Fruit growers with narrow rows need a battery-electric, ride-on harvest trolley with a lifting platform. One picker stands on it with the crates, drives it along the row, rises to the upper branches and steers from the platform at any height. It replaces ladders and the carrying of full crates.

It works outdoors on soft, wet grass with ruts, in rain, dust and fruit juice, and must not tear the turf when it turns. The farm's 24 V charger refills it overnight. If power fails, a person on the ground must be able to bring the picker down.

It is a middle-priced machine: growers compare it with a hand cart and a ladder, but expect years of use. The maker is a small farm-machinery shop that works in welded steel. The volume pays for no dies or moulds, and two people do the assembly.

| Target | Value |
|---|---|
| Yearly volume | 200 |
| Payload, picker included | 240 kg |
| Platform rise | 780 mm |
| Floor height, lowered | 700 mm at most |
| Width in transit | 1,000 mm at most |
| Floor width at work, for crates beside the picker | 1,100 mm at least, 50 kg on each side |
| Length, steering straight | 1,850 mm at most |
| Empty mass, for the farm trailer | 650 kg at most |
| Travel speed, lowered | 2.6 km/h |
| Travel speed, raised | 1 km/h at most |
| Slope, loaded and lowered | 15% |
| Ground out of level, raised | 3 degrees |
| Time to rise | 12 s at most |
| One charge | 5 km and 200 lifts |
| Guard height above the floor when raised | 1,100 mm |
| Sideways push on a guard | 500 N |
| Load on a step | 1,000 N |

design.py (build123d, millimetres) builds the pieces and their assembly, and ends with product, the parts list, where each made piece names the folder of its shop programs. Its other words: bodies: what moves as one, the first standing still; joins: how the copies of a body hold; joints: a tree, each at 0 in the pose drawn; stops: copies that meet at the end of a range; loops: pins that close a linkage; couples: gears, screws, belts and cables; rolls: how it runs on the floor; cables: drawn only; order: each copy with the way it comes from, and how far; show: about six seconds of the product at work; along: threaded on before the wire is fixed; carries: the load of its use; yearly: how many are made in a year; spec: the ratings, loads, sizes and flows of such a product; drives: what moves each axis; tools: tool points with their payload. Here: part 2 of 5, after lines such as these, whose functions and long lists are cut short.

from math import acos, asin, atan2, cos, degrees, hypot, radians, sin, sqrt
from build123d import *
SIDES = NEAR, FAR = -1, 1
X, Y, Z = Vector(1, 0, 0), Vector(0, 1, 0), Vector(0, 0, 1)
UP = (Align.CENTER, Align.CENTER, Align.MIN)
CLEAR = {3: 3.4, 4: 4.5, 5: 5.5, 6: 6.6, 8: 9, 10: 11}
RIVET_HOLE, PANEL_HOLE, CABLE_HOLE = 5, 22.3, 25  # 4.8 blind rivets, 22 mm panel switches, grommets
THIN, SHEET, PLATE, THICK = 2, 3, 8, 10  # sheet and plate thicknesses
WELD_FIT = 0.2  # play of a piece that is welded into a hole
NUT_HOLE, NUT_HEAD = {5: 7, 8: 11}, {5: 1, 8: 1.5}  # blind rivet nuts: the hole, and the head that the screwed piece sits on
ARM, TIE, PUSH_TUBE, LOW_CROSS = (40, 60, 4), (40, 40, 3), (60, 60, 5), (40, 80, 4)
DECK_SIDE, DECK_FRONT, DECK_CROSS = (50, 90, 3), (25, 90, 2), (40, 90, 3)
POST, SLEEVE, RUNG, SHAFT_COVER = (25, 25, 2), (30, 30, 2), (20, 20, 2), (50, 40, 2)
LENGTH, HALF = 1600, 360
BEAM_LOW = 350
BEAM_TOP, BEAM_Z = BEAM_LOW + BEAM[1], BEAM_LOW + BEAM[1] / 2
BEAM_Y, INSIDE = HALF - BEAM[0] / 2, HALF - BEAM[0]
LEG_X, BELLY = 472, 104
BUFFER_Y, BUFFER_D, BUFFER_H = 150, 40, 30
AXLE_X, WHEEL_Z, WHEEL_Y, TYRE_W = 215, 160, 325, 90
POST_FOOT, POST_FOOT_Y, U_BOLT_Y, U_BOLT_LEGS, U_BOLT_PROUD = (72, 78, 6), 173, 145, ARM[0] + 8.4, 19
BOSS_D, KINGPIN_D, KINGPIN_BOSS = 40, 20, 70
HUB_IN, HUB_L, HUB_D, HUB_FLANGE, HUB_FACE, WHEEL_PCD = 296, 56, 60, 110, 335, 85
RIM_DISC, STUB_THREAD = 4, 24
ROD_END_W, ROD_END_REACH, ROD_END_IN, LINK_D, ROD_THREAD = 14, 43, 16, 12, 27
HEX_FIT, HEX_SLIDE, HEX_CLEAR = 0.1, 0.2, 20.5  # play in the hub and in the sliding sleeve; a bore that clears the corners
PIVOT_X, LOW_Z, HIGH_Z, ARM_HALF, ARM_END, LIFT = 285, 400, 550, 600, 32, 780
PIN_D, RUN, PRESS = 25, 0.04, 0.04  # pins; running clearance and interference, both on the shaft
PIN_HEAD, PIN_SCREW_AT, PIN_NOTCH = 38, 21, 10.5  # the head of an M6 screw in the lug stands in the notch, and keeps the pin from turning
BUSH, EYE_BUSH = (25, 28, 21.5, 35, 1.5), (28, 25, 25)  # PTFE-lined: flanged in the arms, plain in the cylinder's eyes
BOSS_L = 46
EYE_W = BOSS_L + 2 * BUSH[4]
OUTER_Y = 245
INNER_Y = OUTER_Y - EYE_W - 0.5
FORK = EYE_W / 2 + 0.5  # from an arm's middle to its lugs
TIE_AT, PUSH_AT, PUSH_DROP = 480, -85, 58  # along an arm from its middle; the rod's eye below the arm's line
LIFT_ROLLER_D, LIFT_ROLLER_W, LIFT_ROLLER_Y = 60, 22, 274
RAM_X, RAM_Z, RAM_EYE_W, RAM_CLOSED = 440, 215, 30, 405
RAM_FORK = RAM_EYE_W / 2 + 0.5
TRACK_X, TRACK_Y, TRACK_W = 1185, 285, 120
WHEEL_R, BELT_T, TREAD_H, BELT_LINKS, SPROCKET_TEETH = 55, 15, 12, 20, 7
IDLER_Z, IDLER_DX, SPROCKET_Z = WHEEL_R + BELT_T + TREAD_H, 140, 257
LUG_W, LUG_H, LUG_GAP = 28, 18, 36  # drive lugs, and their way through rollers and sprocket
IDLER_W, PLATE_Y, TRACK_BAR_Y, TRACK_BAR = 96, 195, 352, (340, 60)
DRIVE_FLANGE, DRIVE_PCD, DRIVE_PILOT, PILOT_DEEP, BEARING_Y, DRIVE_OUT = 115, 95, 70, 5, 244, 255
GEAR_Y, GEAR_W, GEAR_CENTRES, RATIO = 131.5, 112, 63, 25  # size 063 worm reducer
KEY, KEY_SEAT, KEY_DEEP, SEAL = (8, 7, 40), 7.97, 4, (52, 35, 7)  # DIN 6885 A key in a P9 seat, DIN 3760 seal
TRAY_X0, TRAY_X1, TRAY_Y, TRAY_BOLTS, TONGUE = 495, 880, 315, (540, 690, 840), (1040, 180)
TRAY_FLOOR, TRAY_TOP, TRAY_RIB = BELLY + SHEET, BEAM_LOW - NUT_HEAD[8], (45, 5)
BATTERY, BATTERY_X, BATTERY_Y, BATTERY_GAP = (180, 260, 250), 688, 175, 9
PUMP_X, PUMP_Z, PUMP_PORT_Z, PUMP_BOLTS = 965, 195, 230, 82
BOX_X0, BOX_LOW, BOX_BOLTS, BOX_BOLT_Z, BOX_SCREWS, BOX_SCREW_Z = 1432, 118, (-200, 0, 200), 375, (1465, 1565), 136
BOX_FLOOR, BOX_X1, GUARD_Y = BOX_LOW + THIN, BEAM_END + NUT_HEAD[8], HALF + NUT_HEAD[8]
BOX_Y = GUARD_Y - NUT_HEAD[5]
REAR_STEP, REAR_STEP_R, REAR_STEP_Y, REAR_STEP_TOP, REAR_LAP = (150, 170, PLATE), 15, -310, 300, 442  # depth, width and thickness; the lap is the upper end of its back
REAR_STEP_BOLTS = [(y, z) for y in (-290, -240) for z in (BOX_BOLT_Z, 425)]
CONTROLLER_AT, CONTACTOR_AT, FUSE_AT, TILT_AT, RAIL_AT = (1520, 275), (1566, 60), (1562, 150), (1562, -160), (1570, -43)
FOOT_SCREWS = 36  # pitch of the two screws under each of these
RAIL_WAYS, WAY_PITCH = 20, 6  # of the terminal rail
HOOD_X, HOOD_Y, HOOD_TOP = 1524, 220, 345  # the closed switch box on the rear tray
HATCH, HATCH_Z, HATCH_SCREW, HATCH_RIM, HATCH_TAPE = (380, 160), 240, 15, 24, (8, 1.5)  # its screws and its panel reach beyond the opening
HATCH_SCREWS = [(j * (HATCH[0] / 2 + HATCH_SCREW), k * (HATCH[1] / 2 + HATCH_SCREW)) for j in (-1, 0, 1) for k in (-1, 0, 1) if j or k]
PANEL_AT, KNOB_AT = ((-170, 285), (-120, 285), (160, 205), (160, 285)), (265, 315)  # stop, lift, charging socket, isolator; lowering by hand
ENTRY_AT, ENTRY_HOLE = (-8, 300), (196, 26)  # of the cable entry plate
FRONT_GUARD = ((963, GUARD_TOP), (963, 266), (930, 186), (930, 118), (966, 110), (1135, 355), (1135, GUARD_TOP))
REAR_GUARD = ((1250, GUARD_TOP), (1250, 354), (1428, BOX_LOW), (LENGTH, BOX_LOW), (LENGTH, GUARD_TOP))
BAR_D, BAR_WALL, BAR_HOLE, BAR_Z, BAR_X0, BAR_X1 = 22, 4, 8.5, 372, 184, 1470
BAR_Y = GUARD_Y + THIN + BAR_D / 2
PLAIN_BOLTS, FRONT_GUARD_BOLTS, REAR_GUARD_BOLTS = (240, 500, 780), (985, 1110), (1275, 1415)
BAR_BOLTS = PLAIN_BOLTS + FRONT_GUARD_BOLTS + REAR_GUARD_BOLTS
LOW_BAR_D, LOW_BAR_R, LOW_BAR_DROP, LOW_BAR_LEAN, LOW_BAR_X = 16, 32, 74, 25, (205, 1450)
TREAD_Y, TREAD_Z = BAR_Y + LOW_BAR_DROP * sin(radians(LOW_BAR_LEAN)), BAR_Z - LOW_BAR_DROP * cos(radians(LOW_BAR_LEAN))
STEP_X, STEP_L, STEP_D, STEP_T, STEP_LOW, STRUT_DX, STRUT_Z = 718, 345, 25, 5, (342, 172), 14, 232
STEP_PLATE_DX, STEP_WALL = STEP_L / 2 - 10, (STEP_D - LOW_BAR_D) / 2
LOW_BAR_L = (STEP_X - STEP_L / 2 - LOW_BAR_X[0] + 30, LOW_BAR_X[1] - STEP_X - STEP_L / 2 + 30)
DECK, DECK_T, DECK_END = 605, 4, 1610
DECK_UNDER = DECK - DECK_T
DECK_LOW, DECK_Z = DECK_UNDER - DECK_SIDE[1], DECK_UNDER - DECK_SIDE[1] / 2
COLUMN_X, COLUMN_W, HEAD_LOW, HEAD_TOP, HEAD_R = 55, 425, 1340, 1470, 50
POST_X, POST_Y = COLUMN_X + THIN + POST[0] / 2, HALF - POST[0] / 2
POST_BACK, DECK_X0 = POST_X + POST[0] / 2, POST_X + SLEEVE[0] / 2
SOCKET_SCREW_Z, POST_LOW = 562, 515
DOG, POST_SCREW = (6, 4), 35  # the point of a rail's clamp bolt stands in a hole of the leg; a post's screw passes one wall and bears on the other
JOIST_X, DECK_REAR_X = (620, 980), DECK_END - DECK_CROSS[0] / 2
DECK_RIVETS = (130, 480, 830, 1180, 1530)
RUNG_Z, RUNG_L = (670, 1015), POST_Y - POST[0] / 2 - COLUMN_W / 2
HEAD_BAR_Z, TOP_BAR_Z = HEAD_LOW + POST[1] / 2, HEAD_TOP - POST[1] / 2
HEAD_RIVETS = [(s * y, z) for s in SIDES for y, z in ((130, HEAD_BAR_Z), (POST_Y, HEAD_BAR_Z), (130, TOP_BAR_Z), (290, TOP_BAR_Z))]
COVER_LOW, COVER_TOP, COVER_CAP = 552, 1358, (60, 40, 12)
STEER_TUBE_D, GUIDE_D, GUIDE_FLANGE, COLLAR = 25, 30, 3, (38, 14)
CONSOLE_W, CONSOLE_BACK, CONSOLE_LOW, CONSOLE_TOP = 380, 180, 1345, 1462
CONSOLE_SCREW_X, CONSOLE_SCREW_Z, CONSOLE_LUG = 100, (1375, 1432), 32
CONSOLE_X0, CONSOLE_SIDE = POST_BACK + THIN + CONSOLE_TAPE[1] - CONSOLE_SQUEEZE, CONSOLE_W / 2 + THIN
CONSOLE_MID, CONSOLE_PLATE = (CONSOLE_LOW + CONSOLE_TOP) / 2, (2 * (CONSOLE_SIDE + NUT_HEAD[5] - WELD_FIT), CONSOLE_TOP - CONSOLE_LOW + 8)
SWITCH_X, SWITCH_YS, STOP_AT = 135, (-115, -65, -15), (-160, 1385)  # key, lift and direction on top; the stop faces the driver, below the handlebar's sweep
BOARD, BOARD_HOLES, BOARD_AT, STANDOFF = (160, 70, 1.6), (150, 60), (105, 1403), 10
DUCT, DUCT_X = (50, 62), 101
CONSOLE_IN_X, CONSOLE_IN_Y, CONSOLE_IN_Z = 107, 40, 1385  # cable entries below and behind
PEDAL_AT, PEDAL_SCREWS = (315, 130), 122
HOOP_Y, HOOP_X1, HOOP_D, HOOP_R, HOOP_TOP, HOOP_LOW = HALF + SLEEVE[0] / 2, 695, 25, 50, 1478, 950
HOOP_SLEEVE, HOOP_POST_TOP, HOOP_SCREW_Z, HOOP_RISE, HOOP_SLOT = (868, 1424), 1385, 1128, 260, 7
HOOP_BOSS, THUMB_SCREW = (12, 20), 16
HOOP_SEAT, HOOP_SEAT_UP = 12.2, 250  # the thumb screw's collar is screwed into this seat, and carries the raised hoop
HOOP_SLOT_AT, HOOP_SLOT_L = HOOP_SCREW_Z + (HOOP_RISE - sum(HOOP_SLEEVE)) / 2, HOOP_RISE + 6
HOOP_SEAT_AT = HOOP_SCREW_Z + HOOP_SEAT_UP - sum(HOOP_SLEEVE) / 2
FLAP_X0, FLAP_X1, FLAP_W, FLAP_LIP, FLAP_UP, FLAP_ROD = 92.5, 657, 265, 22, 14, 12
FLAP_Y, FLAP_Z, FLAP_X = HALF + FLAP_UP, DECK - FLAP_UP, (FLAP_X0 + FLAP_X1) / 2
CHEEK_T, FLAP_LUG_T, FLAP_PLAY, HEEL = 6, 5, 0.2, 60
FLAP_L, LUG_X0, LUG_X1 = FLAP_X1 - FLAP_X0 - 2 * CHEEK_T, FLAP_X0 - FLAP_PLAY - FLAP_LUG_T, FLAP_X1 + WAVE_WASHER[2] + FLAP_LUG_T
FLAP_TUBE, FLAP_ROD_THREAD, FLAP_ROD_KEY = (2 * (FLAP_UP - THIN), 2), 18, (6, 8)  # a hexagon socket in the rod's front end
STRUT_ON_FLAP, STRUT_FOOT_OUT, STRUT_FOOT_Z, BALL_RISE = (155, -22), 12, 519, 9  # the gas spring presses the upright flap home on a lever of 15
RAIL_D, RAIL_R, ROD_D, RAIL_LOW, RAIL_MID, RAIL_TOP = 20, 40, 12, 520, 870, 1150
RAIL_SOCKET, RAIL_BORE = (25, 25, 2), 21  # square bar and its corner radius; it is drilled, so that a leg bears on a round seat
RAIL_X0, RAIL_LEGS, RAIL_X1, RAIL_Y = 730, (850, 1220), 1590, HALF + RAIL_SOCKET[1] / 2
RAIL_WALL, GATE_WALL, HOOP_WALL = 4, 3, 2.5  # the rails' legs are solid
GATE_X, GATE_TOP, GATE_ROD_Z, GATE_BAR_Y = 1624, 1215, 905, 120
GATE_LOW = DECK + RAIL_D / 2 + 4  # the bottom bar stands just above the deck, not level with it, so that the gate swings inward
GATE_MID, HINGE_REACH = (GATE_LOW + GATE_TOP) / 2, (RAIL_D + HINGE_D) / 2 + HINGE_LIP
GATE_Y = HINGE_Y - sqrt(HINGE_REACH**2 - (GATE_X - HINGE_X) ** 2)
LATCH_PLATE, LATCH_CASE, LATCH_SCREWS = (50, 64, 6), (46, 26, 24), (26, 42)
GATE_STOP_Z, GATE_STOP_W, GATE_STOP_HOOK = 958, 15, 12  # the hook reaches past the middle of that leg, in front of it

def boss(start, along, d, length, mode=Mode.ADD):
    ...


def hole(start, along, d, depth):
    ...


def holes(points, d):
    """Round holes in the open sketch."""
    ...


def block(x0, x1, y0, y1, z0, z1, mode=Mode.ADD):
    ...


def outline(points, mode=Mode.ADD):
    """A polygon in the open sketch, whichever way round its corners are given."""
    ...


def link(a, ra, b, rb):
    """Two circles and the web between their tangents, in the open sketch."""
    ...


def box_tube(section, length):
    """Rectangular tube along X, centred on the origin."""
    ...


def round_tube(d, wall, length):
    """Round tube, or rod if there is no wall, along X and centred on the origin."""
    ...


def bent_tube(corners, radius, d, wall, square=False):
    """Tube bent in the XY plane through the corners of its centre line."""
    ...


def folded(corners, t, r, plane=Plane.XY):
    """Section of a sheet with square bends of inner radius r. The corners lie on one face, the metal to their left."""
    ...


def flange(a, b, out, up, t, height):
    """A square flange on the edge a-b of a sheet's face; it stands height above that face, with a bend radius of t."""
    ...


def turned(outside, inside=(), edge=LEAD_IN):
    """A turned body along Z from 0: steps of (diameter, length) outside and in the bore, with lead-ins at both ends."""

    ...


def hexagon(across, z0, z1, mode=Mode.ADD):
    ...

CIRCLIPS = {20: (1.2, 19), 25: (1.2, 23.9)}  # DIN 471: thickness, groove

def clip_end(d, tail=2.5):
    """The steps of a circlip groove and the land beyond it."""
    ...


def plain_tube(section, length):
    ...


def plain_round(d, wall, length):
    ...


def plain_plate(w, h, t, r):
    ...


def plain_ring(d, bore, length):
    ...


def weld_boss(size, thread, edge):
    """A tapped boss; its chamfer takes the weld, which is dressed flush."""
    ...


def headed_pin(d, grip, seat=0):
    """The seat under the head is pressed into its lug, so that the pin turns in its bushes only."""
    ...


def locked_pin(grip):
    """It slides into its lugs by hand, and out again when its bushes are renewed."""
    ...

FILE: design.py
# ---------------------------------------------------------------- trays, guards and side bars
def make_battery_tray():
    high, half, lip = TRAY_TOP - BELLY, (TRAY_X1 - TRAY_X0) / 2, HALF - 3
    mid, tongue = TRAY_X0 + half, TONGUE[0] - TRAY_X0 - half
    with BuildPart() as tray:
        extrude(folded([(-lip, high - SHEET), (-TRAY_Y, high - SHEET), (-TRAY_Y, 0), (TRAY_Y, 0), (TRAY_Y, high - SHEET), (lip, high - SHEET)], SHEET, SHEET, Plane.YZ), half, both=True)
        block(half, tongue, -TONGUE[1], TONGUE[1], 0, SHEET)  # carries the power unit
        flange((tongue, -TONGUE[1], SHEET), (tongue, TONGUE[1], SHEET), X, Z, SHEET, 30)
        for s in SIDES:
            for x in TRAY_BOLTS:
                hole((x - mid, s * BEAM_Y, high), -Z, CLEAR[8], SHEET)
            hole((BATTERY_X - mid, s * BATTERY_Y, 0), Z, CLEAR[8], SHEET)
            hole((PUMP_X + s * PUMP_BOLTS / 2 - mid, 0, 0), Z, CLEAR[10], SHEET)
    return tray.part


def make_tray_rib():
    with BuildPart() as rib:
        with BuildSketch() as face:
            Rectangle(2 * (TRAY_Y - SHEET), TRAY_RIB[0], align=(Align.CENTER, Align.MIN))
            chamfer(face.vertices().group_by(Axis.Y)[0], 4)
        extrude(amount=TRAY_RIB[1])
    return rib.part


def make_battery_frame():  # drawn down over the tops of two batteries
    pitch = BATTERY[0] + BATTERY_GAP
    x, y = (pitch + BATTERY[0]) / 2 + 0.2 - SHEET, BATTERY[1] / 2 + 0.2 - SHEET
    with BuildPart() as frame:
        with BuildSketch():
            Rectangle(2 * x, 2 * y)
            with GridLocations(pitch, 0, 2, 1):
                RectangleRounded(BATTERY[0] - 26, BATTERY[1] - 26, 8, mode=Mode.SUBTRACT)
            holes([(0, 0)], CLEAR[8])
        extrude(amount=SHEET)
        for k in SIDES:
            flange((k * x, 8 - y, 0), (k * x, y - 8, 0), k * X, -Z, SHEET, 20)
            flange((8 - x, k * y, 0), (x - 8, k * y, 0), k * Y, -Z, SHEET, 20)
    return frame.part


FLOOR_UNITS = [(CONTROLLER_AT[0], s * CONTROLLER_AT[1]) for s in SIDES] + [CONTACTOR_AT, FUSE_AT, TILT_AT, RAIL_AT]
FLOOR_SCREWS = [(x, y + k * FOOT_SCREWS / 2) for x, y in FLOOR_UNITS for k in SIDES]


def make_rear_tray():
    long, half, wall = BOX_X1 - THIN - BOX_X0, BOX_Y - 2 * THIN, BOX_X1 - BOX_X0
    with BuildPart() as tray:
        block(0, long, -half, half, 0, THIN)
        flange((long, -half, THIN), (long, half, THIN), X, Z, THIN, BEAM_LOW - BOX_FLOOR - 1)
        block(wall, wall + THIN, 5 - INSIDE, INSIDE - 5, 20, BOX_BOLT_Z + 15 - BOX_LOW)  # laps the rear cross member
        block(wall, wall + THIN, 5 - INSIDE, REAR_STEP_Y + REAR_STEP[1] / 2, BOX_BOLT_Z - BOX_LOW, REAR_LAP - BOX_LOW)  # lies behind the rear step
        for s in SIDES:
            flange((8, s * half, THIN), (long - 8, s * half, THIN), s * Y, Z, THIN, 32)
            for x in BOX_SCREWS:
                hole((x - BOX_X0, s * BOX_Y, BOX_SCREW_Z - BOX_LOW), -s * Y, NUT_HOLE[5], THIN)
        for y in BOX_BOLTS:
            hole((wall, y, BOX_BOLT_Z - BOX_LOW), X, CLEAR[8], THIN)
        for y, z in REAR_STEP_BOLTS:
            hole((wall, y, z - BOX_LOW), X, CLEAR[8], THIN)
        hole((wall, KNOB_AT[0], KNOB_AT[1] - BOX_LOW), X, PANEL_HOLE, THIN)
        with BuildSketch(Plane((wall, 0, HATCH_Z - BOX_LOW), x_dir=Y, z_dir=X)):
            RectangleRounded(*HATCH, 5)
            with Locations(*HATCH_SCREWS):
                Circle(NUT_HOLE[5] / 2)
        extrude(amount=THIN, mode=Mode.SUBTRACT)
        for x, y in FLOOR_SCREWS:
            hole((x - BOX_X0, y, 0), Z, CLEAR[5], THIN)
    return tray.part


def make_rear_step():  # the way up to the gate, beside the switch panel
    deep, wide, t = REAR_STEP
    low = REAR_STEP_TOP - t
    with BuildPart() as step:
        extrude(folded([(0, REAR_LAP - low), (0, 0), (deep, 0)], t, REAR_STEP_R, Plane.XZ), wide / 2, both=True)
        fillet(step.edges().filter_by(Axis.Z).group_by(Axis.X)[-1], 15)
        for y, z in REAR_STEP_BOLTS:
            hole((0, y - REAR_STEP_Y, z - low), X, CLEAR[8], t)
        with Locations((90, 0, t)), GridLocations(35, 40, 3, 4):
            Hole(7, t)  # lets mud and water through
    return step.part


HOOD = (BOX_X1 - HOOD_X, HOOD_TOP - BOX_FLOOR)


def make_box_hood():  # front and roof of the switch box, welded all round
    with BuildPart() as hood:
        extrude(folded([HOOD, (0, HOOD[1]), (0, 0)], THIN, THIN, Plane.XZ), HOOD_Y, both=True)
        with BuildSketch(Plane.YZ):
            with Locations((ENTRY_AT[0], ENTRY_AT[1] - BOX_FLOOR)):
                RectangleRounded(*ENTRY_HOLE, 4)
        extrude(amount=THIN, mode=Mode.SUBTRACT)
    return hood.part


def make_box_end():
    with BuildPart() as end:
        with BuildSketch() as face:
            Rectangle(*HOOD, align=Align.MIN)
            fillet(face.vertices().sort_by_distance((0, HOOD[1], 0))[0], 2 * THIN)
            fillet(face.vertices().sort_by_distance((HOOD[0], 0, 0))[0], THIN)
        extrude(amount=THIN)
    return end.part


def make_switch_panel():  # seats on the heads of its rivet nuts, with its foam squeezed by a third
    with BuildPart() as panel:
        with BuildSketch():
            RectangleRounded(HATCH[0] + 2 * HATCH_RIM, HATCH[1] + 2 * HATCH_RIM, 8)
            holes(HATCH_SCREWS, CLEAR[5])
            holes([(y, z - HATCH_Z) for y, z in PANEL_AT], PANEL_HOLE)
        extrude(amount=THIN)
    return panel.part


def guard(s, corners, bolts, screws, edge, span, deep):
    """A side guard with its origin at its first corner. A lip stands inward on the part `span` of one edge."""
    origin = Vector(corners[0])
    a, b = (Vector(p) - origin for p in corners[edge : edge + 2])
    with BuildPart() as plate:
        with BuildSketch():
            outline([Vector(p) - origin for p in corners])
            holes([Vector(x, BAR_Z) - origin for x in bolts], CLEAR[8])
            for x in screws:
                holes([Vector(x, BOX_SCREW_Z) - origin], CLEAR[5])
        extrude(amount=THIN)
        flange(a + (b - a) * span[0], a + (b - a) * span[1], (b - a).cross(Z), -Z, THIN, deep)
        if s == FAR:
            mirror(about=Plane.XY, mode=Mode.REPLACE)
    return plate.part


def make_near_front_guard(s=NEAR):
    return guard(s, FRONT_GUARD, FRONT_GUARD_BOLTS, (), 2, (0.05, 0.95), 30)


def make_far_front_guard():
    return make_near_front_guard(FAR)


def make_near_rear_guard(s=NEAR):
    return guard(s, REAR_GUARD, REAR_GUARD_BOLTS, BOX_SCREWS, 1, (0.35, 0.97), 135)


def make_far_rear_guard():
    return make_near_rear_guard(FAR)


def make_side_bar():
    with BuildPart() as bar:
        round_tube(BAR_D, BAR_WALL, BAR_X1 - BAR_X0)
        for x in BAR_BOLTS:
            hole((x - (BAR_X0 + BAR_X1) / 2, BAR_D / 2, 0), -Y, BAR_HOLE, BAR_D)
    return bar.part


LOW_BAR_PATHS = [[(0, BAR_D / 2), (0, LOW_BAR_DROP), (length, LOW_BAR_DROP)] for length in LOW_BAR_L]


def make_front_low_bar(k=0):
    with BuildPart() as bar:
        bent_tube(LOW_BAR_PATHS[k], LOW_BAR_R, LOW_BAR_D, THIN)
    return bar.part


def make_rear_low_bar():
    return make_front_low_bar(1)


def make_step_rung():
    return plain_round(STEP_D, STEP_WALL, STEP_L)


def make_step_plate():
    top, low = (BAR_Y - TREAD_Y, BAR_Z - TREAD_Z), (STEP_LOW[0] - TREAD_Y, STEP_LOW[1] - TREAD_Z)
    with BuildPart() as plate:
        with BuildSketch():
            link((0, 0), 19, low, 18.5)
            link((0, 0), 19, top, 9)
            holes([top], BAR_D)
            holes([(0, 0), low], STEP_D + WELD_FIT)
        extrude(amount=STEP_T)
    return plate.part


def make_step_strut():  # leans on the battery tray
    with BuildPart() as strut:
        with BuildSketch():
            link((0, 0), 18.5, (TRAY_Y + 9 - STEP_LOW[0], STRUT_Z - STEP_LOW[1]), 9)
            holes([(0, 0)], STEP_D + WELD_FIT)
        extrude(amount=STEP_T)
    return strut.part


# ---------------------------------------------------------------- scissor
def make_scissor_arm():
    with BuildPart() as arm:
        box_tube(ARM, 2 * (ARM_HALF + ARM_END))
        for x in (-ARM_HALF, 0, ARM_HALF):
            hole((x, ARM[0] / 2, 0), -Y, BOSS_D + WELD_FIT, ARM[0])
    return arm.part


def make_arm_boss():
    return plain_ring(BOSS_D, BUSH[1], BOSS_L)


def roller_stub(y):
    with BuildPart() as stub:
        turned([(BOSS_D, LIFT_ROLLER_Y - 0.2 - y + BOSS_L / 2), (PIN_D - RUN, LIFT_ROLLER_W + 0.4), *clip_end(PIN_D)], edge=1)
    return stub.part


def make_short_stub():
    return roller_stub(OUTER_Y)


def make_long_stub():
    return roller_stub(INNER_Y)


def make_lift_roller():
    with BuildPart() as roller:
        turned([(LIFT_ROLLER_D, LIFT_ROLLER_W)], [(PIN_D + 0.2, LIFT_ROLLER_W)], edge=1)
    return roller.part


def make_inner_tie():
    return plain_tube(TIE, 2 * INNER_Y - ARM[0])


def make_outer_tie():
    return plain_tube(TIE, 2 * OUTER_Y - ARM[0])


def make_push_tube():
    return plain_tube(PUSH_TUBE, 2 * INNER_Y - ARM[0])


ROD_PIN_SCREW = Vector(PIN_SCREW_AT, 0).rotate(Axis.Z, 30)


def make_rod_lug():
    half = PUSH_TUBE[0] / 2
    under = PUSH_DROP - half
    with BuildPart() as lug:
        with BuildSketch():
            outline([(-half, under), (-half, 0), (half, 0), (half + 18, under), (half + 18, under + 44), (half, under + 50), (half, under)])
            Circle(under - 1)
            holes([(0, 0)], PIN_D)
            holes([ROD_PIN_SCREW], 6)
        extrude(amount=THICK)
    return lug.part


PIVOT_GRIP, CENTRE_GRIP, RAM_GRIP = 2 * (FORK + PLATE), OUTER_Y - INNER_Y + EYE_W, 2 * (RAM_FORK + THICK)


def make_pivot_pin():
    return locked_pin(PIVOT_GRIP)


def make_centre_pin():
    return headed_pin(PIN_D, CENTRE_GRIP)


def make_cylinder_pin():
    return locked_pin(RAM_GRIP)


# ---------------------------------------------------------------- deck and front frame
DECK_SIDE_X = (DECK_X0 + DECK_END - SHEET) / 2
SHEET_X0 = DECK_X0 - DECK_FRONT[0]
BUFFER_TOP = BEAM_TOP + NUT_HEAD[8] + BUFFER_H
SPINE_X0, SPINE_X1 = JOIST_X[1] + TIE[0] / 2, DECK_END - DECK_CROSS[0]


def make_deck_side():
    with BuildPart() as side:
        box_tube(DECK_SIDE, DECK_END - SHEET - DECK_X0)
        for x in DECK_RIVETS:
            hole((x - DECK_SIDE_X, 0, DECK_SIDE[1] / 2), -Z, RIVET_HOLE, DECK_SIDE[2])
    return side.part


def make_deck_front():
    return plain_tube(DECK_FRONT, 2 * POST_Y - SLEEVE[0])


def make_deck_cross_member():
    return plain_tube(DECK_CROSS, 2 * INSIDE)


def make_deck_joist():
    return plain_tube(TIE, 2 * INSIDE)


def make_deck_spine():
    return plain_tube(TIE, SPINE_X1 - SPINE_X0)


def make_deck_cap():
    return plain_plate(DECK_SIDE[0], DECK_SIDE[1], SHEET, 2 * DECK_SIDE[2])


def make_buffer_block():
    with BuildPart() as pad:
        Box(BUFFER_D, BUFFER_D, DECK_LOW - BUFFER_TOP, align=UP)
    return pad.part


def make_deck_sheet():
    notch, start, end = POST_Y - SLEEVE[0] / 2 - 1, DECK_X0 + 1 - SHEET_X0, DECK_END - SHEET_X0
    half = [(0, notch), (start, notch), (start, HALF), (end, HALF)]
    with BuildPart() as sheet:
        with BuildSketch():
            outline(half + [(x, -y) for x, y in half[::-1]])
            holes([(x - SHEET_X0, s * BEAM_Y) for s in SIDES for x in DECK_RIVETS], RIVET_HOLE)
            holes([(DUCT_X - SHEET_X0, 0)], CABLE_HOLE)
            holes([(PEDAL_AT[0] + k * PEDAL_SCREWS / 2 - SHEET_X0, PEDAL_AT[1]) for k in SIDES], CLEAR[4])
        extrude(amount=DECK_T)
    return sheet.part


def make_post_socket():
    length = DECK_UNDER - DECK_LOW
    with BuildPart() as tube:
        box_tube(SLEEVE, length)
        hole((SOCKET_SCREW_Z - DECK_LOW - length / 2, 0, SLEEVE[1] / 2), -Z, CLEAR[8], SLEEVE[2])
    return tube.part


def make_rail_socket():
    length, high = DECK_UNDER - RAIL_LOW, RAIL_SOCKET[1] / 2
    with BuildPart() as bar:
        with BuildSketch(Plane.YZ):
            RectangleRounded(*RAIL_SOCKET)
        extrude(amount=length / 2, both=True)
        hole(X * length / 2, -X, RAIL_BORE, length)
        hole((SOCKET_SCREW_Z - RAIL_LOW - length / 2, 0, high), -Z, CLEAR[8], high)
    return bar.part


FRAME_PATH = [(-POST_Y, POST_LOW - TOP_BAR_Z), (-POST_Y, 0), (POST_Y, 0), (POST_Y, POST_LOW - TOP_BAR_Z)]


def make_front_frame():
    with BuildPart() as frame:
        bent_tube(FRAME_PATH, HEAD_R, POST[0], POST[2], square=True)
        for y, z in HEAD_RIVETS:
            if z == TOP_BAR_Z or abs(y) == POST_Y:
                hole((y, z - TOP_BAR_Z, -POST[0] / 2), Z, RIVET_HOLE, POST[2])
        for s in SIDES:
            hole((s * POST_Y, SOCKET_SCREW_Z - TOP_BAR_Z, -POST[0] / 2), Z, CLEAR[8], POST[2])
    return frame.part


def make_head_bar():
    with BuildPart() as bar:
        box_tube(POST, 2 * POST_Y - POST[0])
        for y, z in HEAD_RIVETS:
            if z == HEAD_BAR_Z and abs(y) < POST_Y:
                hole((y, POST[0] / 2, 0), -Y, RIVET_HOLE, POST[2])
    return bar.part


def make_rung():
    return plain_tube(RUNG, RUNG_L)


def make_column():
    deep, half = POST_BACK - COLUMN_X, COLUMN_W / 2
    with BuildPart() as column:
        extrude(folded([(deep, half), (0, half), (0, -half), (deep, -half)], THIN, THIN), HEAD_LOW - DECK)
    return column.part


def make_cable_duct():
    half, deep = DUCT[0] / 2, DUCT[1]
    with BuildPart() as duct:
        extrude(folded([(0, -half), (deep, -half), (deep, half), (0, half)], THIN, THIN), HEAD_LOW - DECK - 40)
    return duct.part


def make_shaft_cover():
    return plain_tube(SHAFT_COVER, COVER_TOP - COVER_LOW)


def make_cover_cap():
    with BuildPart() as cap:
        with BuildSketch():
            RectangleRounded(COVER_CAP[1], COVER_CAP[0], 4)
            holes([(0, 0)], GUIDE_D)
        extrude(amount=COVER_CAP[2])
    return cap.part


def make_head_plate():
    with BuildPart() as plate:
        with BuildSketch() as face:
            Rectangle(2 * HALF, HEAD_TOP - HEAD_LOW, align=(Align.CENTER, Align.MIN))
            fillet(face.vertices().group_by(Axis.Y)[-1], HEAD_R + POST[0] / 2)
            holes([(y, z - HEAD_LOW) for y, z in HEAD_RIVETS], RIVET_HOLE)
        extrude(amount=THIN)
    return plate.part


BOARD_POSTS = [(BOARD_AT[0] + j * BOARD_HOLES[0] / 2, BOARD_AT[1] + k * BOARD_HOLES[1] / 2) for j in SIDES for k in SIDES]


CONSOLE = (CONSOLE_BACK - CONSOLE_X0, CONSOLE_TOP - CONSOLE_LOW)


def make_console():  # with its two ends welded on, a tub that is open only toward its front plate
    deep, high = CONSOLE
    with BuildPart() as console:
        extrude(folded([(0, 0), (deep, 0), (deep, high), (0, high)], THIN, THIN, Plane.XZ), CONSOLE_W / 2, both=True)
        for y in SWITCH_YS:
            hole((SWITCH_X - CONSOLE_X0, y, high), -Z, PANEL_HOLE, THIN)
        hole((deep, STOP_AT[0], STOP_AT[1] - CONSOLE_LOW), -X, PANEL_HOLE, THIN)
        hole((CONSOLE_IN_X - CONSOLE_X0, 0, 0), Z, 20.2, THIN)  # the trunk's gland
        hole((CONSOLE_IN_X - CONSOLE_X0, CONSOLE_IN_Y, 0), Z, 12.2, THIN)  # the foot switch's
        hole((deep, 0, CONSOLE_IN_Z - CONSOLE_LOW), -X, 12.2, THIN)  # the handlebar's
        for y, z in BOARD_POSTS:
            hole((deep, y, z - CONSOLE_LOW), -X, 4.2, THIN)
    return console.part


def make_console_end():
    with BuildPart() as end:
        with BuildSketch() as face:
            Rectangle(*CONSOLE, align=Align.MIN)
            fillet(face.vertices().group_by(Axis.X)[-1], 2 * THIN)
            holes([(CONSOLE_SCREW_X - CONSOLE_X0, z - CONSOLE_LOW) for z in CONSOLE_SCREW_Z], NUT_HOLE[5])
        extrude(amount=THIN)
    return end.part


def make_console_plate():
    return plain_plate(*CONSOLE_PLATE, THIN, 2)


def make_console_lug():
    with BuildPart() as lug:
        with BuildSketch() as face:
            Rectangle(CONSOLE_LUG, CONSOLE_PLATE[1], align=(Align.MIN, Align.CENTER))
            fillet(face.vertices().group_by(Axis.X)[-1], 6)
            holes([(CONSOLE_SCREW_X - POST_BACK, z - CONSOLE_MID) for z in CONSOLE_SCREW_Z], CLEAR[5])
        extrude(amount=THIN)
    return lug.part


def make_relay_board():
    with BuildPart() as board:
        with BuildSketch():
            Rectangle(*BOARD[:2])
            with GridLocations(*BOARD_HOLES, 2, 2):
                Circle(1.6, mode=Mode.SUBTRACT)
        extrude(amount=BOARD[2])
    return board.part


# ---------------------------------------------------------------- hoops, flaps, rails and gate
def make_hoop_sleeve():
    low, top = HOOP_SLEEVE
    with BuildPart() as sleeve:
        box_tube(SLEEVE, top - low)
        with BuildSketch(Plane.XY.offset(SLEEVE[1] / 2)):
            with Locations((HOOP_SLOT_AT, 0)):
                SlotOverall(HOOP_SLOT_L, HOOP_SLOT)
            with Locations((HOOP_SEAT_AT, 0)):
                Circle(HOOP_SEAT / 2)
        extrude(amount=-SLEEVE[2], mode=Mode.SUBTRACT)
    return sleeve.part


def make_hoop_post():
    return plain_tube(SLEEVE, HOOP_POST_TOP - DECK_LOW)


HOOP_PATH = [(0, HOOP_LOW - HOOP_TOP), (0, 0), (HOOP_X1 - POST_X, 0), (HOOP_X1 - POST_X, HOOP_LOW - HOOP_TOP)]


def make_hoop():
    with BuildPart() as hoop:
        bent_tube(HOOP_PATH, HOOP_R, HOOP_D, HOOP_WALL)
        hole((-HOOP_D / 2, HOOP_SCREW_Z - HOOP_TOP, 0), X, HOOP_BOSS[0] + WELD_FIT, 6)
    return hoop.part


def make_hoop_boss():
    return weld_boss(HOOP_BOSS, 6, 1)


def make_flap():
    with BuildPart() as flap:
        extrude(folded([(FLAP_W, FLAP_UP - FLAP_LIP), (FLAP_W, FLAP_UP), (0, FLAP_UP)], THIN, THIN, Plane.YZ), FLAP_L / 2, both=True)
    return flap.part


def make_flap_cheek():  # its heel bears on the deck's side when the flap is level
    with BuildPart() as cheek:
        with BuildSketch():
            outline([(0, FLAP_UP - 0.5), (FLAP_W, FLAP_UP - 0.5), (FLAP_W, FLAP_UP - FLAP_LIP), (170, -19), (70, -19), (0, -HEEL), (-FLAP_UP, -HEEL), (-FLAP_UP, 16 - HEEL), (-8, -5)])
            Circle(FLAP_UP - 0.5)
            with Locations(STRUT_ON_FLAP):
                RectangleRounded(28, 24, 5)  # the gas spring's tab
            holes([(0, 0)], FLAP_ROD + 0.3)
            holes([STRUT_ON_FLAP], CLEAR[6])
        extrude(amount=CHEEK_T)
    return cheek.part


def make_flap_tube():
    return plain_round(*FLAP_TUBE, FLAP_L)


def make_flap_rib():
    return plain_tube(RUNG, FLAP_L)


def flap_lug(top, stud):
    with BuildPart() as lug:
        with BuildSketch() as face:
            outline([(-FLAP_UP, STRUT_FOOT_Z - 10 - FLAP_Z), (FLAP_UP, STRUT_FOOT_Z - 10 - FLAP_Z), (FLAP_UP, top), (-FLAP_UP, top)])
            fillet(face.vertices().group_by(Axis.X)[-1], 8)
            holes([(0, 0)], FLAP_ROD + 0.3 if stud else 10.2)
            if stud:
                with Locations((STRUT_FOOT_OUT / 2, STRUT_FOOT_Z - FLAP_Z)):
                    SlotCenterToCenter(STRUT_FOOT_OUT, 20)
                holes([(STRUT_FOOT_OUT, STRUT_FOOT_Z - FLAP_Z)], 6)
        extrude(amount=FLAP_LUG_T)
    return lug.part


def make_front_flap_lug():
    return flap_lug(FLAP_UP, True)


def make_rear_flap_lug():
    return flap_lug(FLAP_UP + 45, False)


def make_flap_rod():  # a key turns it into its lock nut, which draws the shoulder against the rear lug
    key, deep = FLAP_ROD_KEY
    with BuildPart() as rod:
        turned([(FLAP_ROD, LUG_X1 - FLAP_LUG_T - LUG_X0), (10, FLAP_ROD_THREAD)], edge=1)
        hole((0, 0, 0), Z, key, deep + 4)
        hexagon(key + HEX_FIT, 0, deep, Mode.SUBTRACT)
    return rod.part


RAIL_PATH = [(0, RAIL_MID - 12 - RAIL_TOP), (0, 0), (RAIL_X1 - RAIL_X0, 0), (RAIL_X1 - RAIL_X0, RAIL_LOW - RAIL_TOP)]
GATE_PATH = [(-GATE_Y, 0), (-GATE_Y, GATE_TOP - GATE_MID), (GATE_Y, GATE_TOP - GATE_MID), (GATE_Y, 0)]
COPE = 5  # a coped tube ends this far from the middle of the tube that it meets


def make_rail_bow():
    with BuildPart() as bow:
        bent_tube(RAIL_PATH, RAIL_R, RAIL_D, RAIL_WALL)
        hole((RAIL_X1 - RAIL_X0, SOCKET_SCREW_Z - RAIL_TOP, RAIL_D / 2), -Z, CLEAR[DOG[0]], RAIL_D)
    return bow.part


def make_rail_leg():
    length = RAIL_TOP - COPE - RAIL_LOW
    with BuildPart() as leg:
        round_tube(RAIL_D, 0, length)
        hole((SOCKET_SCREW_Z - RAIL_LOW - length / 2, RAIL_D / 2, 0), -Y, CLEAR[DOG[0]], RAIL_D)
        hole((length / 2 + COPE, 0, RAIL_D / 2), -Z, RAIL_D, RAIL_D)
        hole((RAIL_MID - RAIL_LOW - length / 2, 0, RAIL_D / 2), -Z, ROD_D + WELD_FIT, RAIL_D)
    return leg.part


def make_rail_rod():
    return plain_round(ROD_D, 0, RAIL_X1 - RAIL_X0 - RAIL_D)


def make_gate_bow():
    with BuildPart() as bow:
        bent_tube(GATE_PATH, RAIL_R, RAIL_D, GATE_WALL)
    return bow.part


def make_gate_upright():
    half = (GATE_TOP - GATE_LOW) / 2
    with BuildPart() as upright:
        round_tube(RAIL_D, GATE_WALL, 2 * (half - COPE))
        for k in SIDES:
            hole((k * half, 0, RAIL_D / 2), -Z, RAIL_D, RAIL_D)
        hole((GATE_ROD_Z - GATE_MID, 0, RAIL_D / 2), -Z, ROD_D + WELD_FIT, RAIL_D)
    return upright.part


def make_gate_rod():
    return plain_round(ROD_D, 0, 2 * GATE_Y - RAIL_D)


def make_latch_plate():
    with BuildPart() as plate:
        with BuildSketch():
            RectangleRounded(*LATCH_PLATE[:2], 4)
            holes([spot.position for spot in GridLocations(*LATCH_SCREWS, 2, 2)], 5)
        extrude(amount=LATCH_PLATE[2])
    return plate.part


def make_gate_stop():  # shuts against the front of the near rail's last leg, so that the gate cannot open outward
    face, tip, half = RAIL_X1 - RAIL_D / 2 - GATE_X, GATE_Y - RAIL_Y - GATE_STOP_HOOK, GATE_STOP_W / 2
    with BuildPart() as hook:
        with BuildSketch() as plan:
            outline([(0, half), (face - GATE_STOP_W, half), (face - GATE_STOP_W, tip), (face, tip), (face, -half), (0, -half)])
            fillet(plan.vertices().group_by(Axis.X)[0], 8)
            fillet(plan.vertices().sort_by_distance((face, -half, 0))[0], 3)
            holes([(0, 0)], RAIL_D)
        extrude(amount=PLATE)
    return hook.part


# ---------------------------------------------------------------- standard parts
ACROSS = {4: 7, 6: 10, 8: 13, 10: 16, 16: 24}
HEX_HEAD, NUT_H, NYLOC_H = {8: 5.3, 10: 6.4, 16: 10}, {4: 3.2, 6: 5.2, 8: 6.8, 10: 8.4, 16: 14.8}, {4: 5, 8: 9.2, 10: 11.4, 16: 19.6}
WASHER = (20, 10.5, 2)  # M10
RIVET_NUT = {5: (10, 1.3, 5.5), 8: (16, 1.9, 8)}  # head; length of the collar as set, and of the thread
ROUND_HEAD = {3: (5.6, 2.4), 4: (8, 3.1), 5: (9.5, 3.7), 6: (10.5, 3.3), 8: (14, 4.4), 10: (17.5, 5.5)}


def make_hex_bolt(d, length):
    with BuildPart() as bolt:
        hexagon(ACROSS[d], 0, HEX_HEAD[d])
        boss((0, 0, 0), -Z, d, length)
    return bolt.part


def make_dog_bolt(length):
    """DIN 561 M8; length: without the point."""
    with BuildPart() as bolt:
        hexagon(10, 0, 6)
        boss((0, 0, 0), -Z, 8, length)
        boss(-Z * length, -Z, *DOG)
    return bolt.part


def make_u_bolt():
    """M8, bent square round the axle beam, whose underside lies at z = 0."""
    half, top = U_BOLT_LEGS / 2, ARM[1] + U_BOLT_PROUD
    with BuildPart() as bolt:
        with BuildLine(Plane.XZ) as path:
            FilletPolyline((-half, top), (-half, -4), (half, -4), (half, top), radius=10)
        with BuildSketch(Plane.XY.offset(top)) as cut:
            with Locations((-half, 0)):
                Circle(4)
        sweep(cut.sketch, path.wire())
    return bolt.part


def make_round_screw(d, length):
    head, high = ROUND_HEAD[d]
    with BuildPart() as screw:
        boss((0, 0, 0), Z, head, high)
        fillet(screw.edges().sort_by(Axis.Z)[-1], 0.75 * high)
        boss((0, 0, 0), -Z, d, length)
        hexagon(0.6 * d, high / 3, high, Mode.SUBTRACT)
    return screw.part


def make_cap_screw(d, length, head, high, shoulder=(0, 0)):
    with BuildPart() as screw:
        boss((0, 0, shoulder[1]), Z, head, high)
        boss((0, 0, shoulder[1]), -Z, d, length + shoulder[1])
        if shoulder[0]:
            boss((0, 0, 0), Z, *shoulder)
        hexagon(0.75 * d, shoulder[1] + high / 2, shoulder[1] + high, Mode.SUBTRACT)
    return screw.part


def make_thumb_screw():
    with BuildPart() as screw:
        turned([(12, 10), (24, 5)])
        with Locations((0, 0, 10)), PolarLocations(12.4, 24):
            Cylinder(0.9, 5, align=UP, mode=Mode.SUBTRACT)
        boss((0, 0, 0), -Z, 6, THUMB_SCREW)
    return screw.part


def make_nut(d, high=None, nyloc=False):
    with BuildPart() as nut:
        hexagon(ACROSS[d], 0, high or NUT_H[d])
        if nyloc:
            boss((0, 0, 0), Z, 0.93 * ACROSS[d], NYLOC_H[d])
        hole((0, 0, 0), Z, d, 30)
    return nut.part


def make_sleeve(d, bore, length):
    """Washers, wave springs, bushes, spring pins, seals and standoffs."""
    with BuildPart() as sleeve:
        turned([(d, length)], [(bore, length)], edge=0)
    return sleeve.part


def make_stud(d, length):
    """Threaded rod and set screws."""
    with BuildPart() as stud:
        boss((0, 0, 0), -Z, d, length)
    return stud.part


def make_rivet(grip):
    with BuildPart() as rivet:
        boss((0, 0, 0), Z, 9.5, 1.6)
        fillet(rivet.edges().sort_by(Axis.Z)[-1], 1.4)
        boss((0, 0, 0), -Z, 4.8, grip)
        boss((0, 0, -grip), -Z, 7, 4)
        hole((0, 0, 1.6), -Z, 2.8, 2)
    return rivet.part


def make_rivet_nut(d, grip):
    head, collar, thread = RIVET_NUT[d]
    with BuildPart() as nut:
        boss((0, 0, 0), Z, head, NUT_HEAD[d])
        boss((0, 0, 0), -Z, NUT_HOLE[d], grip)
        boss(-Z * grip, -Z, 1.35 * NUT_HOLE[d], collar)
        boss(-Z * grip, -Z, NUT_HOLE[d] - 0.1, collar + thread)
        hole(Z * NUT_HEAD[d], -Z, 1.125 * d, NUT_HEAD[d] + grip + collar)
        hole((0, 0, 0), -Z, d, grip + collar + thread)
    return nut.part


def make_cable_tie():
    w, h, wall = ARM
    x, z, r = w / 2 - 2 * wall, h / 2 - 2 * wall, 2 * wall
    with BuildSketch(Plane.YZ) as bundle:
        outline([(-x, z), (x, z), (x, -z), (0, -h / 2 - 5), (-x, -z)])
        offset(amount=r)
    with BuildPart() as tie:
        extrude(offset(bundle.sketch, 1.3, mode=Mode.PRIVATE), 2.4, both=True)
        block(-4, 4, -4, 4, -h / 2 - 18, -h / 2 - 10)
        extrude(bundle.sketch, 5, both=True, mode=Mode.SUBTRACT)
    return tie.part


def make_circlip(d):
    t, groove = CIRCLIPS[d]
    with BuildPart() as ring:
        with BuildSketch():
            with Locations((0, 0.4)):
                Circle(groove / 2 + 0.1 * d + 0.5)
            Circle(groove / 2, mode=Mode.SUBTRACT)
            Rectangle(0.16 * d, d, align=(Align.CENTER, Align.MAX), mode=Mode.SUBTRACT)
        extrude(amount=t)
    return ring.part

def make_flanged_bush(bore, d, length, rim, t):
    with BuildPart() as bush:
        boss((0, 0, t), -Z, d, length)
        boss((0, 0, 0), Z, rim, t)
        hole((0, 0, t), -Z, bore, length)
    return bush.part


def make_inner_ring(bore, d, wide, ring):
    return make_sleeve(ring, bore, wide)


def make_outer_ring(bore, d, wide, ring):
    with BuildPart() as outer:
        turned([(d, wide)], [(d - 7, 0.3), (ring + 0.1, wide - 0.6), (d - 7, 0.3)], edge=0)
    return outer.part


def make_key():
    with BuildPart() as key:
        with BuildSketch(Plane.YZ):
            SlotOverall(KEY[2], KEY[0], rotation=90)
        extrude(amount=KEY[1])
    return key.part


def make_rod_end():
    with BuildPart() as body:
        Cylinder(13, 10.5)
        boss(X * 11, X, 15, ROD_END_REACH - 11)
        block(0, 20, -9, 9, 5.25, 8, Mode.SUBTRACT)
        block(0, 20, -9, 9, -8, -5.25, Mode.SUBTRACT)
        with BuildSketch(Plane.YZ.offset(ROD_END_REACH)):
            RegularPolygon(8.5, 6, major_radius=False)
        extrude(amount=-6.5)
        hole(X * ROD_END_REACH, -X, 10, 20)
        Sphere(9.55, mode=Mode.SUBTRACT)
    return body.part


def make_rod_end_ball():
    with BuildPart() as ball:
        Sphere(9.52)
        Box(20, 20, ROD_END_W, mode=Mode.INTERSECT)
        Cylinder(5, ROD_END_W, mode=Mode.SUBTRACT)
    return ball.part


# ---------------------------------------------------------------- bought units
RIM_R, RIM_W = 76, 64  # 6 inch rim


def make_tyre():
    half, bead, crown, lugs = TYRE_W / 2, RIM_W / 2, WHEEL_Z - 11, 14
    wall = [(RIM_R, bead), (RIM_R + 13, bead), (98, half - 5), (110, half - 1), (124, half - 1), (136, half - 6), (crown - 4, half - 17), (crown, 12)]
    lining = [(RIM_R, bead - 7), (RIM_R + 15, bead - 7), (112, half - 7), (130, half - 10), (crown - 8, 16)]
    with BuildPart() as lug:  # one bar of the tractor tread
        with BuildSketch(Plane.YZ.offset(125)):
            outline([(-20, -4), (-4, -4), (20, half + 1), (2, half + 1)])
        extrude(amount=40)
        with BuildSketch(Plane.XZ):
            outline([(crown - 6, -10), (WHEEL_Z + 3, -10), (WHEEL_Z + 3, 10), (WHEEL_Z - 7, half - 2), (128, half), (128, half - 6), (crown - 6, 20)])
        extrude(amount=30, both=True, mode=Mode.INTERSECT)
        Cylinder(WHEEL_Z, 2 * TYRE_W, mode=Mode.INTERSECT)
    with BuildPart() as tyre:
        with BuildSketch(Plane.XZ):
            outline(wall + [(r, -z) for r, z in wall[::-1] + lining] + lining[::-1])
        revolve(axis=Axis.Z)
        add([Rot(0, 0, 180 * k / lugs) * (lug.part.mirror(Plane.XY) if k % 2 else lug.part) for k in range(2 * lugs)])
    return tyre.part


def make_rim():
    half, face = RIM_W / 2, HUB_FACE - WHEEL_Y
    with BuildPart() as rim:
        with BuildSketch(Plane.XZ):
            lip = [(RIM_R, half), (RIM_R + 13, half), (RIM_R + 13, half + 4), (RIM_R - 1, half + 4), (RIM_R - 4, half - 2)]
            disc = [(RIM_R - 5, face + 12), (RIM_R - 14, face + 10), (RIM_R - 19, face + RIM_DISC), (HUB_D / 2 + 0.2, face + RIM_DISC), (HUB_D / 2 + 0.2, face), (RIM_R - 17, face), (RIM_R - 12, face + 6), (RIM_R - 4, face + 6)]
            outline(lip + disc + [(r, -z) for r, z in lip[::-1]])
        revolve(axis=Axis.Z)
        with Locations((0, 0, face + RIM_DISC)), PolarLocations(WHEEL_PCD / 2, 4):
            Hole(CLEAR[10] / 2, RIM_DISC)
        for k in range(4):  # the bolts that join the rim's two halves
            with BuildSketch(Plane.XY.offset(face + RIM_DISC)):
                with Locations(Vector(RIM_R - 25, 0).rotate(Axis.Z, 90 * k - 30)):
                    RegularPolygon(5, 6, major_radius=False)
            extrude(amount=4)
        boss(Vector(RIM_R - 3, 0, face + 13).rotate(Axis.Z, 45), Vector(-1, -1, 1.6), 7, 22)  # valve
    return rim.part


def make_rubber_track():
    hubs = [(0, 0), (-IDLER_DX, IDLER_Z - SPROCKET_Z), (IDLER_DX, IDLER_Z - SPROCKET_Z)]
    with BuildSketch() as cord:
        outline(hubs)
        offset(amount=WHEEL_R + BELT_T / 2)
    path = cord.sketch.faces()[0].outer_wire()
    start = path.param_at_point((0, WHEEL_R + BELT_T / 2, 0))

    def places(count):
        for k in range(count):
            spot, way = path.position_at(u := (start + k / count) % 1), path.tangent_at(u)
            way *= 1 if way.cross(spot - Vector(0, -100)).Z > 0 else -1
            yield Location(spot, degrees(atan2(way.Y, way.X)))

    with BuildPart() as track:
        with BuildSketch():
            outline(hubs)
            offset(amount=WHEEL_R + BELT_T)
            with Locations(*places(2 * BELT_LINKS)):
                outline([(-9, 5), (9, 5), (5, BELT_T / 2 + TREAD_H - 0.3), (-5, BELT_T / 2 + TREAD_H - 0.3)])  # tread bars
            add(offset(Polygon(*hubs, align=None, mode=Mode.PRIVATE), WHEEL_R, mode=Mode.PRIVATE), mode=Mode.SUBTRACT)
        extrude(amount=TRACK_W / 2, both=True)
        with BuildSketch():
            with Locations(*places(BELT_LINKS)):
                outline([(-14, -5), (14, -5), (7, -BELT_T / 2 - LUG_H), (-7, -BELT_T / 2 - LUG_H)])  # drive lugs
        extrude(amount=LUG_W / 2, both=True)
    return track.part


# The gearmotor's origin is on its output axis, which is Y; the motor points along X.
WORM = Vector(0, 0, -GEAR_CENTRES)
MOTOR_X, MOTOR_L, MOTOR_D, BRAKE_L = 95, 190, 120, 50
MOTOR_FLANGE, MOTOR_SHAFT = (122, 10), (14, 30, 5)  # side, thickness; diameter, length, key
MOTOR_SCREWS = [WORM + Vector(MOTOR_X, j * 51, k * 51) for j in SIDES for k in SIDES]


def motor_flange(way):
    with BuildSketch(Plane.YZ.offset(MOTOR_X)) as face:
        with Locations((0, WORM.Z)):
            RectangleRounded(MOTOR_FLANGE[0], MOTOR_FLANGE[0], 10)
    extrude(face.sketch, way * MOTOR_FLANGE[1])
    for spot in MOTOR_SCREWS:
        hole(spot, way * X, CLEAR[6] if way > 0 else 6, MOTOR_FLANGE[1])


def motor_key(mode):
    d, length, key = MOTOR_SHAFT
    block(MOTOR_X - length, MOTOR_X - (2 if mode == Mode.ADD else 0), -key / 2, key / 2, WORM.Z, WORM.Z + d / 2 + 2, mode)


def make_reducer_case():
    face = PLATE_Y - GEAR_Y
    with BuildPart() as case:
        Box(144, 103, 144)
        fillet(case.edges().filter_by(Axis.Y), 14)
        block(-72, 72, -40, 40, -102, 0)
        boss(-Y * face, Y, 112, 2 * face)
        boss(WORM + X * 72, X, 70, MOTOR_X - 72)
        motor_flange(-1)
        hole(-Y * face, Y, 45.1, 2 * face)
        hole(-Y * 20, Y, 104, 40)
        hole(WORM - X * 60, X, 25.1, MOTOR_X + 60)
        for s in SIDES:
            hole(Y * s * face, -Y * s, 60, 12)
            for k in range(4):
                hole(Vector(DRIVE_PCD / 2, s * face, 0).rotate(Axis.Y, 45 + 90 * k), -Y * s, 8, 18)
    return case.part


def make_reducer_wheel():
    with BuildPart() as wheel:
        boss(-Y * GEAR_W / 2, Y, 45, GEAR_W)
        boss(-Y * 14, Y, 100, 28)
        hole(-Y * GEAR_W / 2, Y, 25, GEAR_W)
        block(-KEY[0] / 2, KEY[0] / 2, -GEAR_W / 2, GEAR_W / 2, 0, 15.8, Mode.SUBTRACT)
    return wheel.part


def make_reducer_worm():
    with BuildPart() as worm:
        boss(WORM - X * 59.8, X, 25, MOTOR_X + 59.6)
        hole(WORM + X * MOTOR_X, -X, MOTOR_SHAFT[0], MOTOR_SHAFT[1] + 2)
        motor_key(Mode.SUBTRACT)
    return worm.part


def make_motor_stator():
    with BuildPart() as stator:
        boss(WORM + X * MOTOR_X, X, MOTOR_D, MOTOR_L)
        chamfer(stator.edges().filter_by(GeomType.CIRCLE).sort_by(Axis.X)[-1], 3)
        motor_flange(1)
        block(MOTOR_X + 110, MOTOR_X + 170, -25, 25, WORM.Z + 50, WORM.Z + 76)  # terminal box
        hole(WORM + X * (MOTOR_X + 25), X, 66, MOTOR_L - 50)
        hole(WORM + X * MOTOR_X, X, 14.1, MOTOR_L)
    return stator.part


def make_motor_rotor():
    with BuildPart() as rotor:
        boss(WORM + X * (MOTOR_X - MOTOR_SHAFT[1]), X, MOTOR_SHAFT[0], MOTOR_L + 55)
        motor_key(Mode.ADD)
        boss(WORM + X * (MOTOR_X + 25.2), X, 65, MOTOR_L - 50.4)
        boss(WORM + X * (MOTOR_X + MOTOR_L + 6), X, 76, 7)  # brake disc
    return rotor.part


def make_motor_brake():
    start = WORM + X * (MOTOR_X + MOTOR_L)
    with BuildPart() as brake:
        boss(start, X, 103, BRAKE_L)
        boss(start + X * 30, Z, 8, 85)  # hand release
        hole(start + X * 5.8, X, 78, 7.4)
        hole(start, X, 16, 28)
    return brake.part


RAM_PORTS, RAM_PORT_Z, RAM_PORT = (55, 291), 40, 16.7  # G 3/8
ELBOW_Z, ELBOW_L, ELBOW_WAY = 24, 26, Z.rotate(Axis.Y, 45)  # of the burst valve


def ram_eye(x, way):
    boss((x, -RAM_EYE_W / 2, 0), Y, 50, RAM_EYE_W)
    block(x, x + way * 29, -RAM_EYE_W / 2, RAM_EYE_W / 2, -20, 20)
    hole((x, -RAM_EYE_W / 2, 0), Y, EYE_BUSH[0], RAM_EYE_W)


def make_cylinder_barrel():
    with BuildPart() as barrel:
        boss(X * 29, X, 60, 335)
        chamfer(barrel.edges().filter_by(GeomType.CIRCLE), 2)
        for x in RAM_PORTS:
            boss((x, 0, 0), Z, RAM_PORT + 8, RAM_PORT_Z)
            hole((x, 0, RAM_PORT_Z), -Z, RAM_PORT, 12)
            hole((x, 0, RAM_PORT_Z), -Z, 6, 20)
        hole(X * 51, X, 50, 240)
        hole(X * 290, X, 30.1, 75)
        ram_eye(0, 1)
    return barrel.part


def make_cylinder_rod():
    with BuildPart() as rod:
        boss(X * (51 - RAM_CLOSED), X, 49.9, 40)
        boss(X * (51 - RAM_CLOSED), X, 30, RAM_CLOSED - 78)
        ram_eye(0, -1)
    return rod.part


def make_burst_valve():
    with BuildPart() as valve:
        hexagon(22, 0, 16)
        boss((0, 0, 0), -Z, RAM_PORT, 11)
        block(-10, 10, -10, 10, 16, ELBOW_Z + 8)
        boss(Z * ELBOW_Z, ELBOW_WAY, RAM_PORT, ELBOW_L)
        hole(-Z * 11, Z, 6, ELBOW_Z + 14)
        hole(Z * ELBOW_Z, ELBOW_WAY, 5.5, ELBOW_L)
    return valve.part


def make_breather():
    with BuildPart() as breather:
        hexagon(22, 0, 8)
        boss((0, 0, 0), -Z, RAM_PORT, 9)
        hole(-Z * 9, Z, 6, 17)
    return breather.part


def make_power_unit():
    high = PUMP_Z - TRAY_FLOOR
    with BuildPart() as unit:
        block(-55, 55, -25, 25, 0, high + 55)  # manifold on its foot
        boss((0, -25, high), -Y, 112, 155)  # motor
        boss((0, 25, high), Y, 140, 160)  # tank
        fillet(unit.edges().filter_by(GeomType.CIRCLE).sort_by(Axis.Y)[-1], 12)
        boss((0, 140, high), Z, 32, 86)  # filler
        boss((0, -70, high + 74), -Y, 44, 60)  # start solenoid
        boss((0, 0, high + 55), Z, 36, 45)  # lowering valve with its hand knob
        boss((-55, 0, PUMP_PORT_Z - TRAY_FLOOR), -X, RAM_PORT, 18)  # pressure port
        for s in SIDES:
            boss((s * 18, -158, high), Z, 8, 72)  # motor terminals
            hole((s * PUMP_BOLTS / 2, 0, 0), Z, 10, 20)
    return unit.part


TERMINAL = (55, 95)


def make_battery():
    with BuildPart() as battery:
        Box(*BATTERY, align=UP)
        fillet(battery.edges().filter_by(Axis.Z), 8)
        chamfer(battery.edges().group_by(Axis.Z)[-1], 3)
        for k in SIDES:
            boss((k * TERMINAL[0], k * TERMINAL[1], BATTERY[2]), Z, 18, 22)
        for y in (-60, 60):
            boss((0, y, BATTERY[2]), Z, 30, 12)  # filler caps
    return battery.part


FUSE_OUTLET = Vector(56, 0, -4)  # from the top of the battery's post


def make_battery_fuse():
    with BuildPart() as fuse:
        block(-14, 44, -14, 14, -16, 6)
        fillet(fuse.edges().filter_by(Axis.Z), 5)
        block(16, 38, -10, 10, 6, 18)  # the fuse link
        boss(FUSE_OUTLET, -X, 10, 12)
        hole((0, 0, 0), -Z, 18, 16)
    return fuse.part


def floor_unit(w, d, h, studs):
    """An electrical unit with two M5 threads in its base and terminal studs on top."""
    Box(w, d, h, align=UP)
    for k in SIDES:
        hole((0, k * FOOT_SCREWS / 2, 0), Z, 5, 12)
    for x, y in studs:
        boss((x, y, h), Z, 8, 14)


def make_motor_controller():
    with BuildPart() as controller:
        floor_unit(140, 100, 52, [(-58, y) for y in (-36, -18, 0, 18, 36)])
        with Locations((12, 0, 52)), GridLocations(0, 12, 1, 7):
            Box(116, 6, 24, mode=Mode.SUBTRACT)  # fins
    return controller.part


def make_contactor():
    with BuildPart() as contactor:
        floor_unit(56, 60, 70, [(0, -16), (0, 16)])
        fillet(contactor.edges().filter_by(Axis.Z).filter_by(GeomType.LINE).filter_by(lambda e: e.length > 60), 8)
    return contactor.part


FUSE_STUDS = [(-12, -27), (-12, 27), (12, -27), (12, 27)]  # charging in and out, control in and out


def make_fuse_holder():
    with BuildPart() as holder:
        floor_unit(50, 70, 26, FUSE_STUDS)
        block(-21, 21, -18, 18, 26, 36)
    return holder.part


def make_terminal_rail():
    with BuildPart() as rail:
        floor_unit(40, RAIL_WAYS * WAY_PITCH + 4, 30, [])
        with Locations(Z * 30), GridLocations(24, WAY_PITCH, 2, RAIL_WAYS):
            Hole(1.8, 6)
    return rail.part


def make_tilt_switch():
    with BuildPart() as switch:
        floor_unit(44, 56, 30, [(0, 0)])
    return switch.part
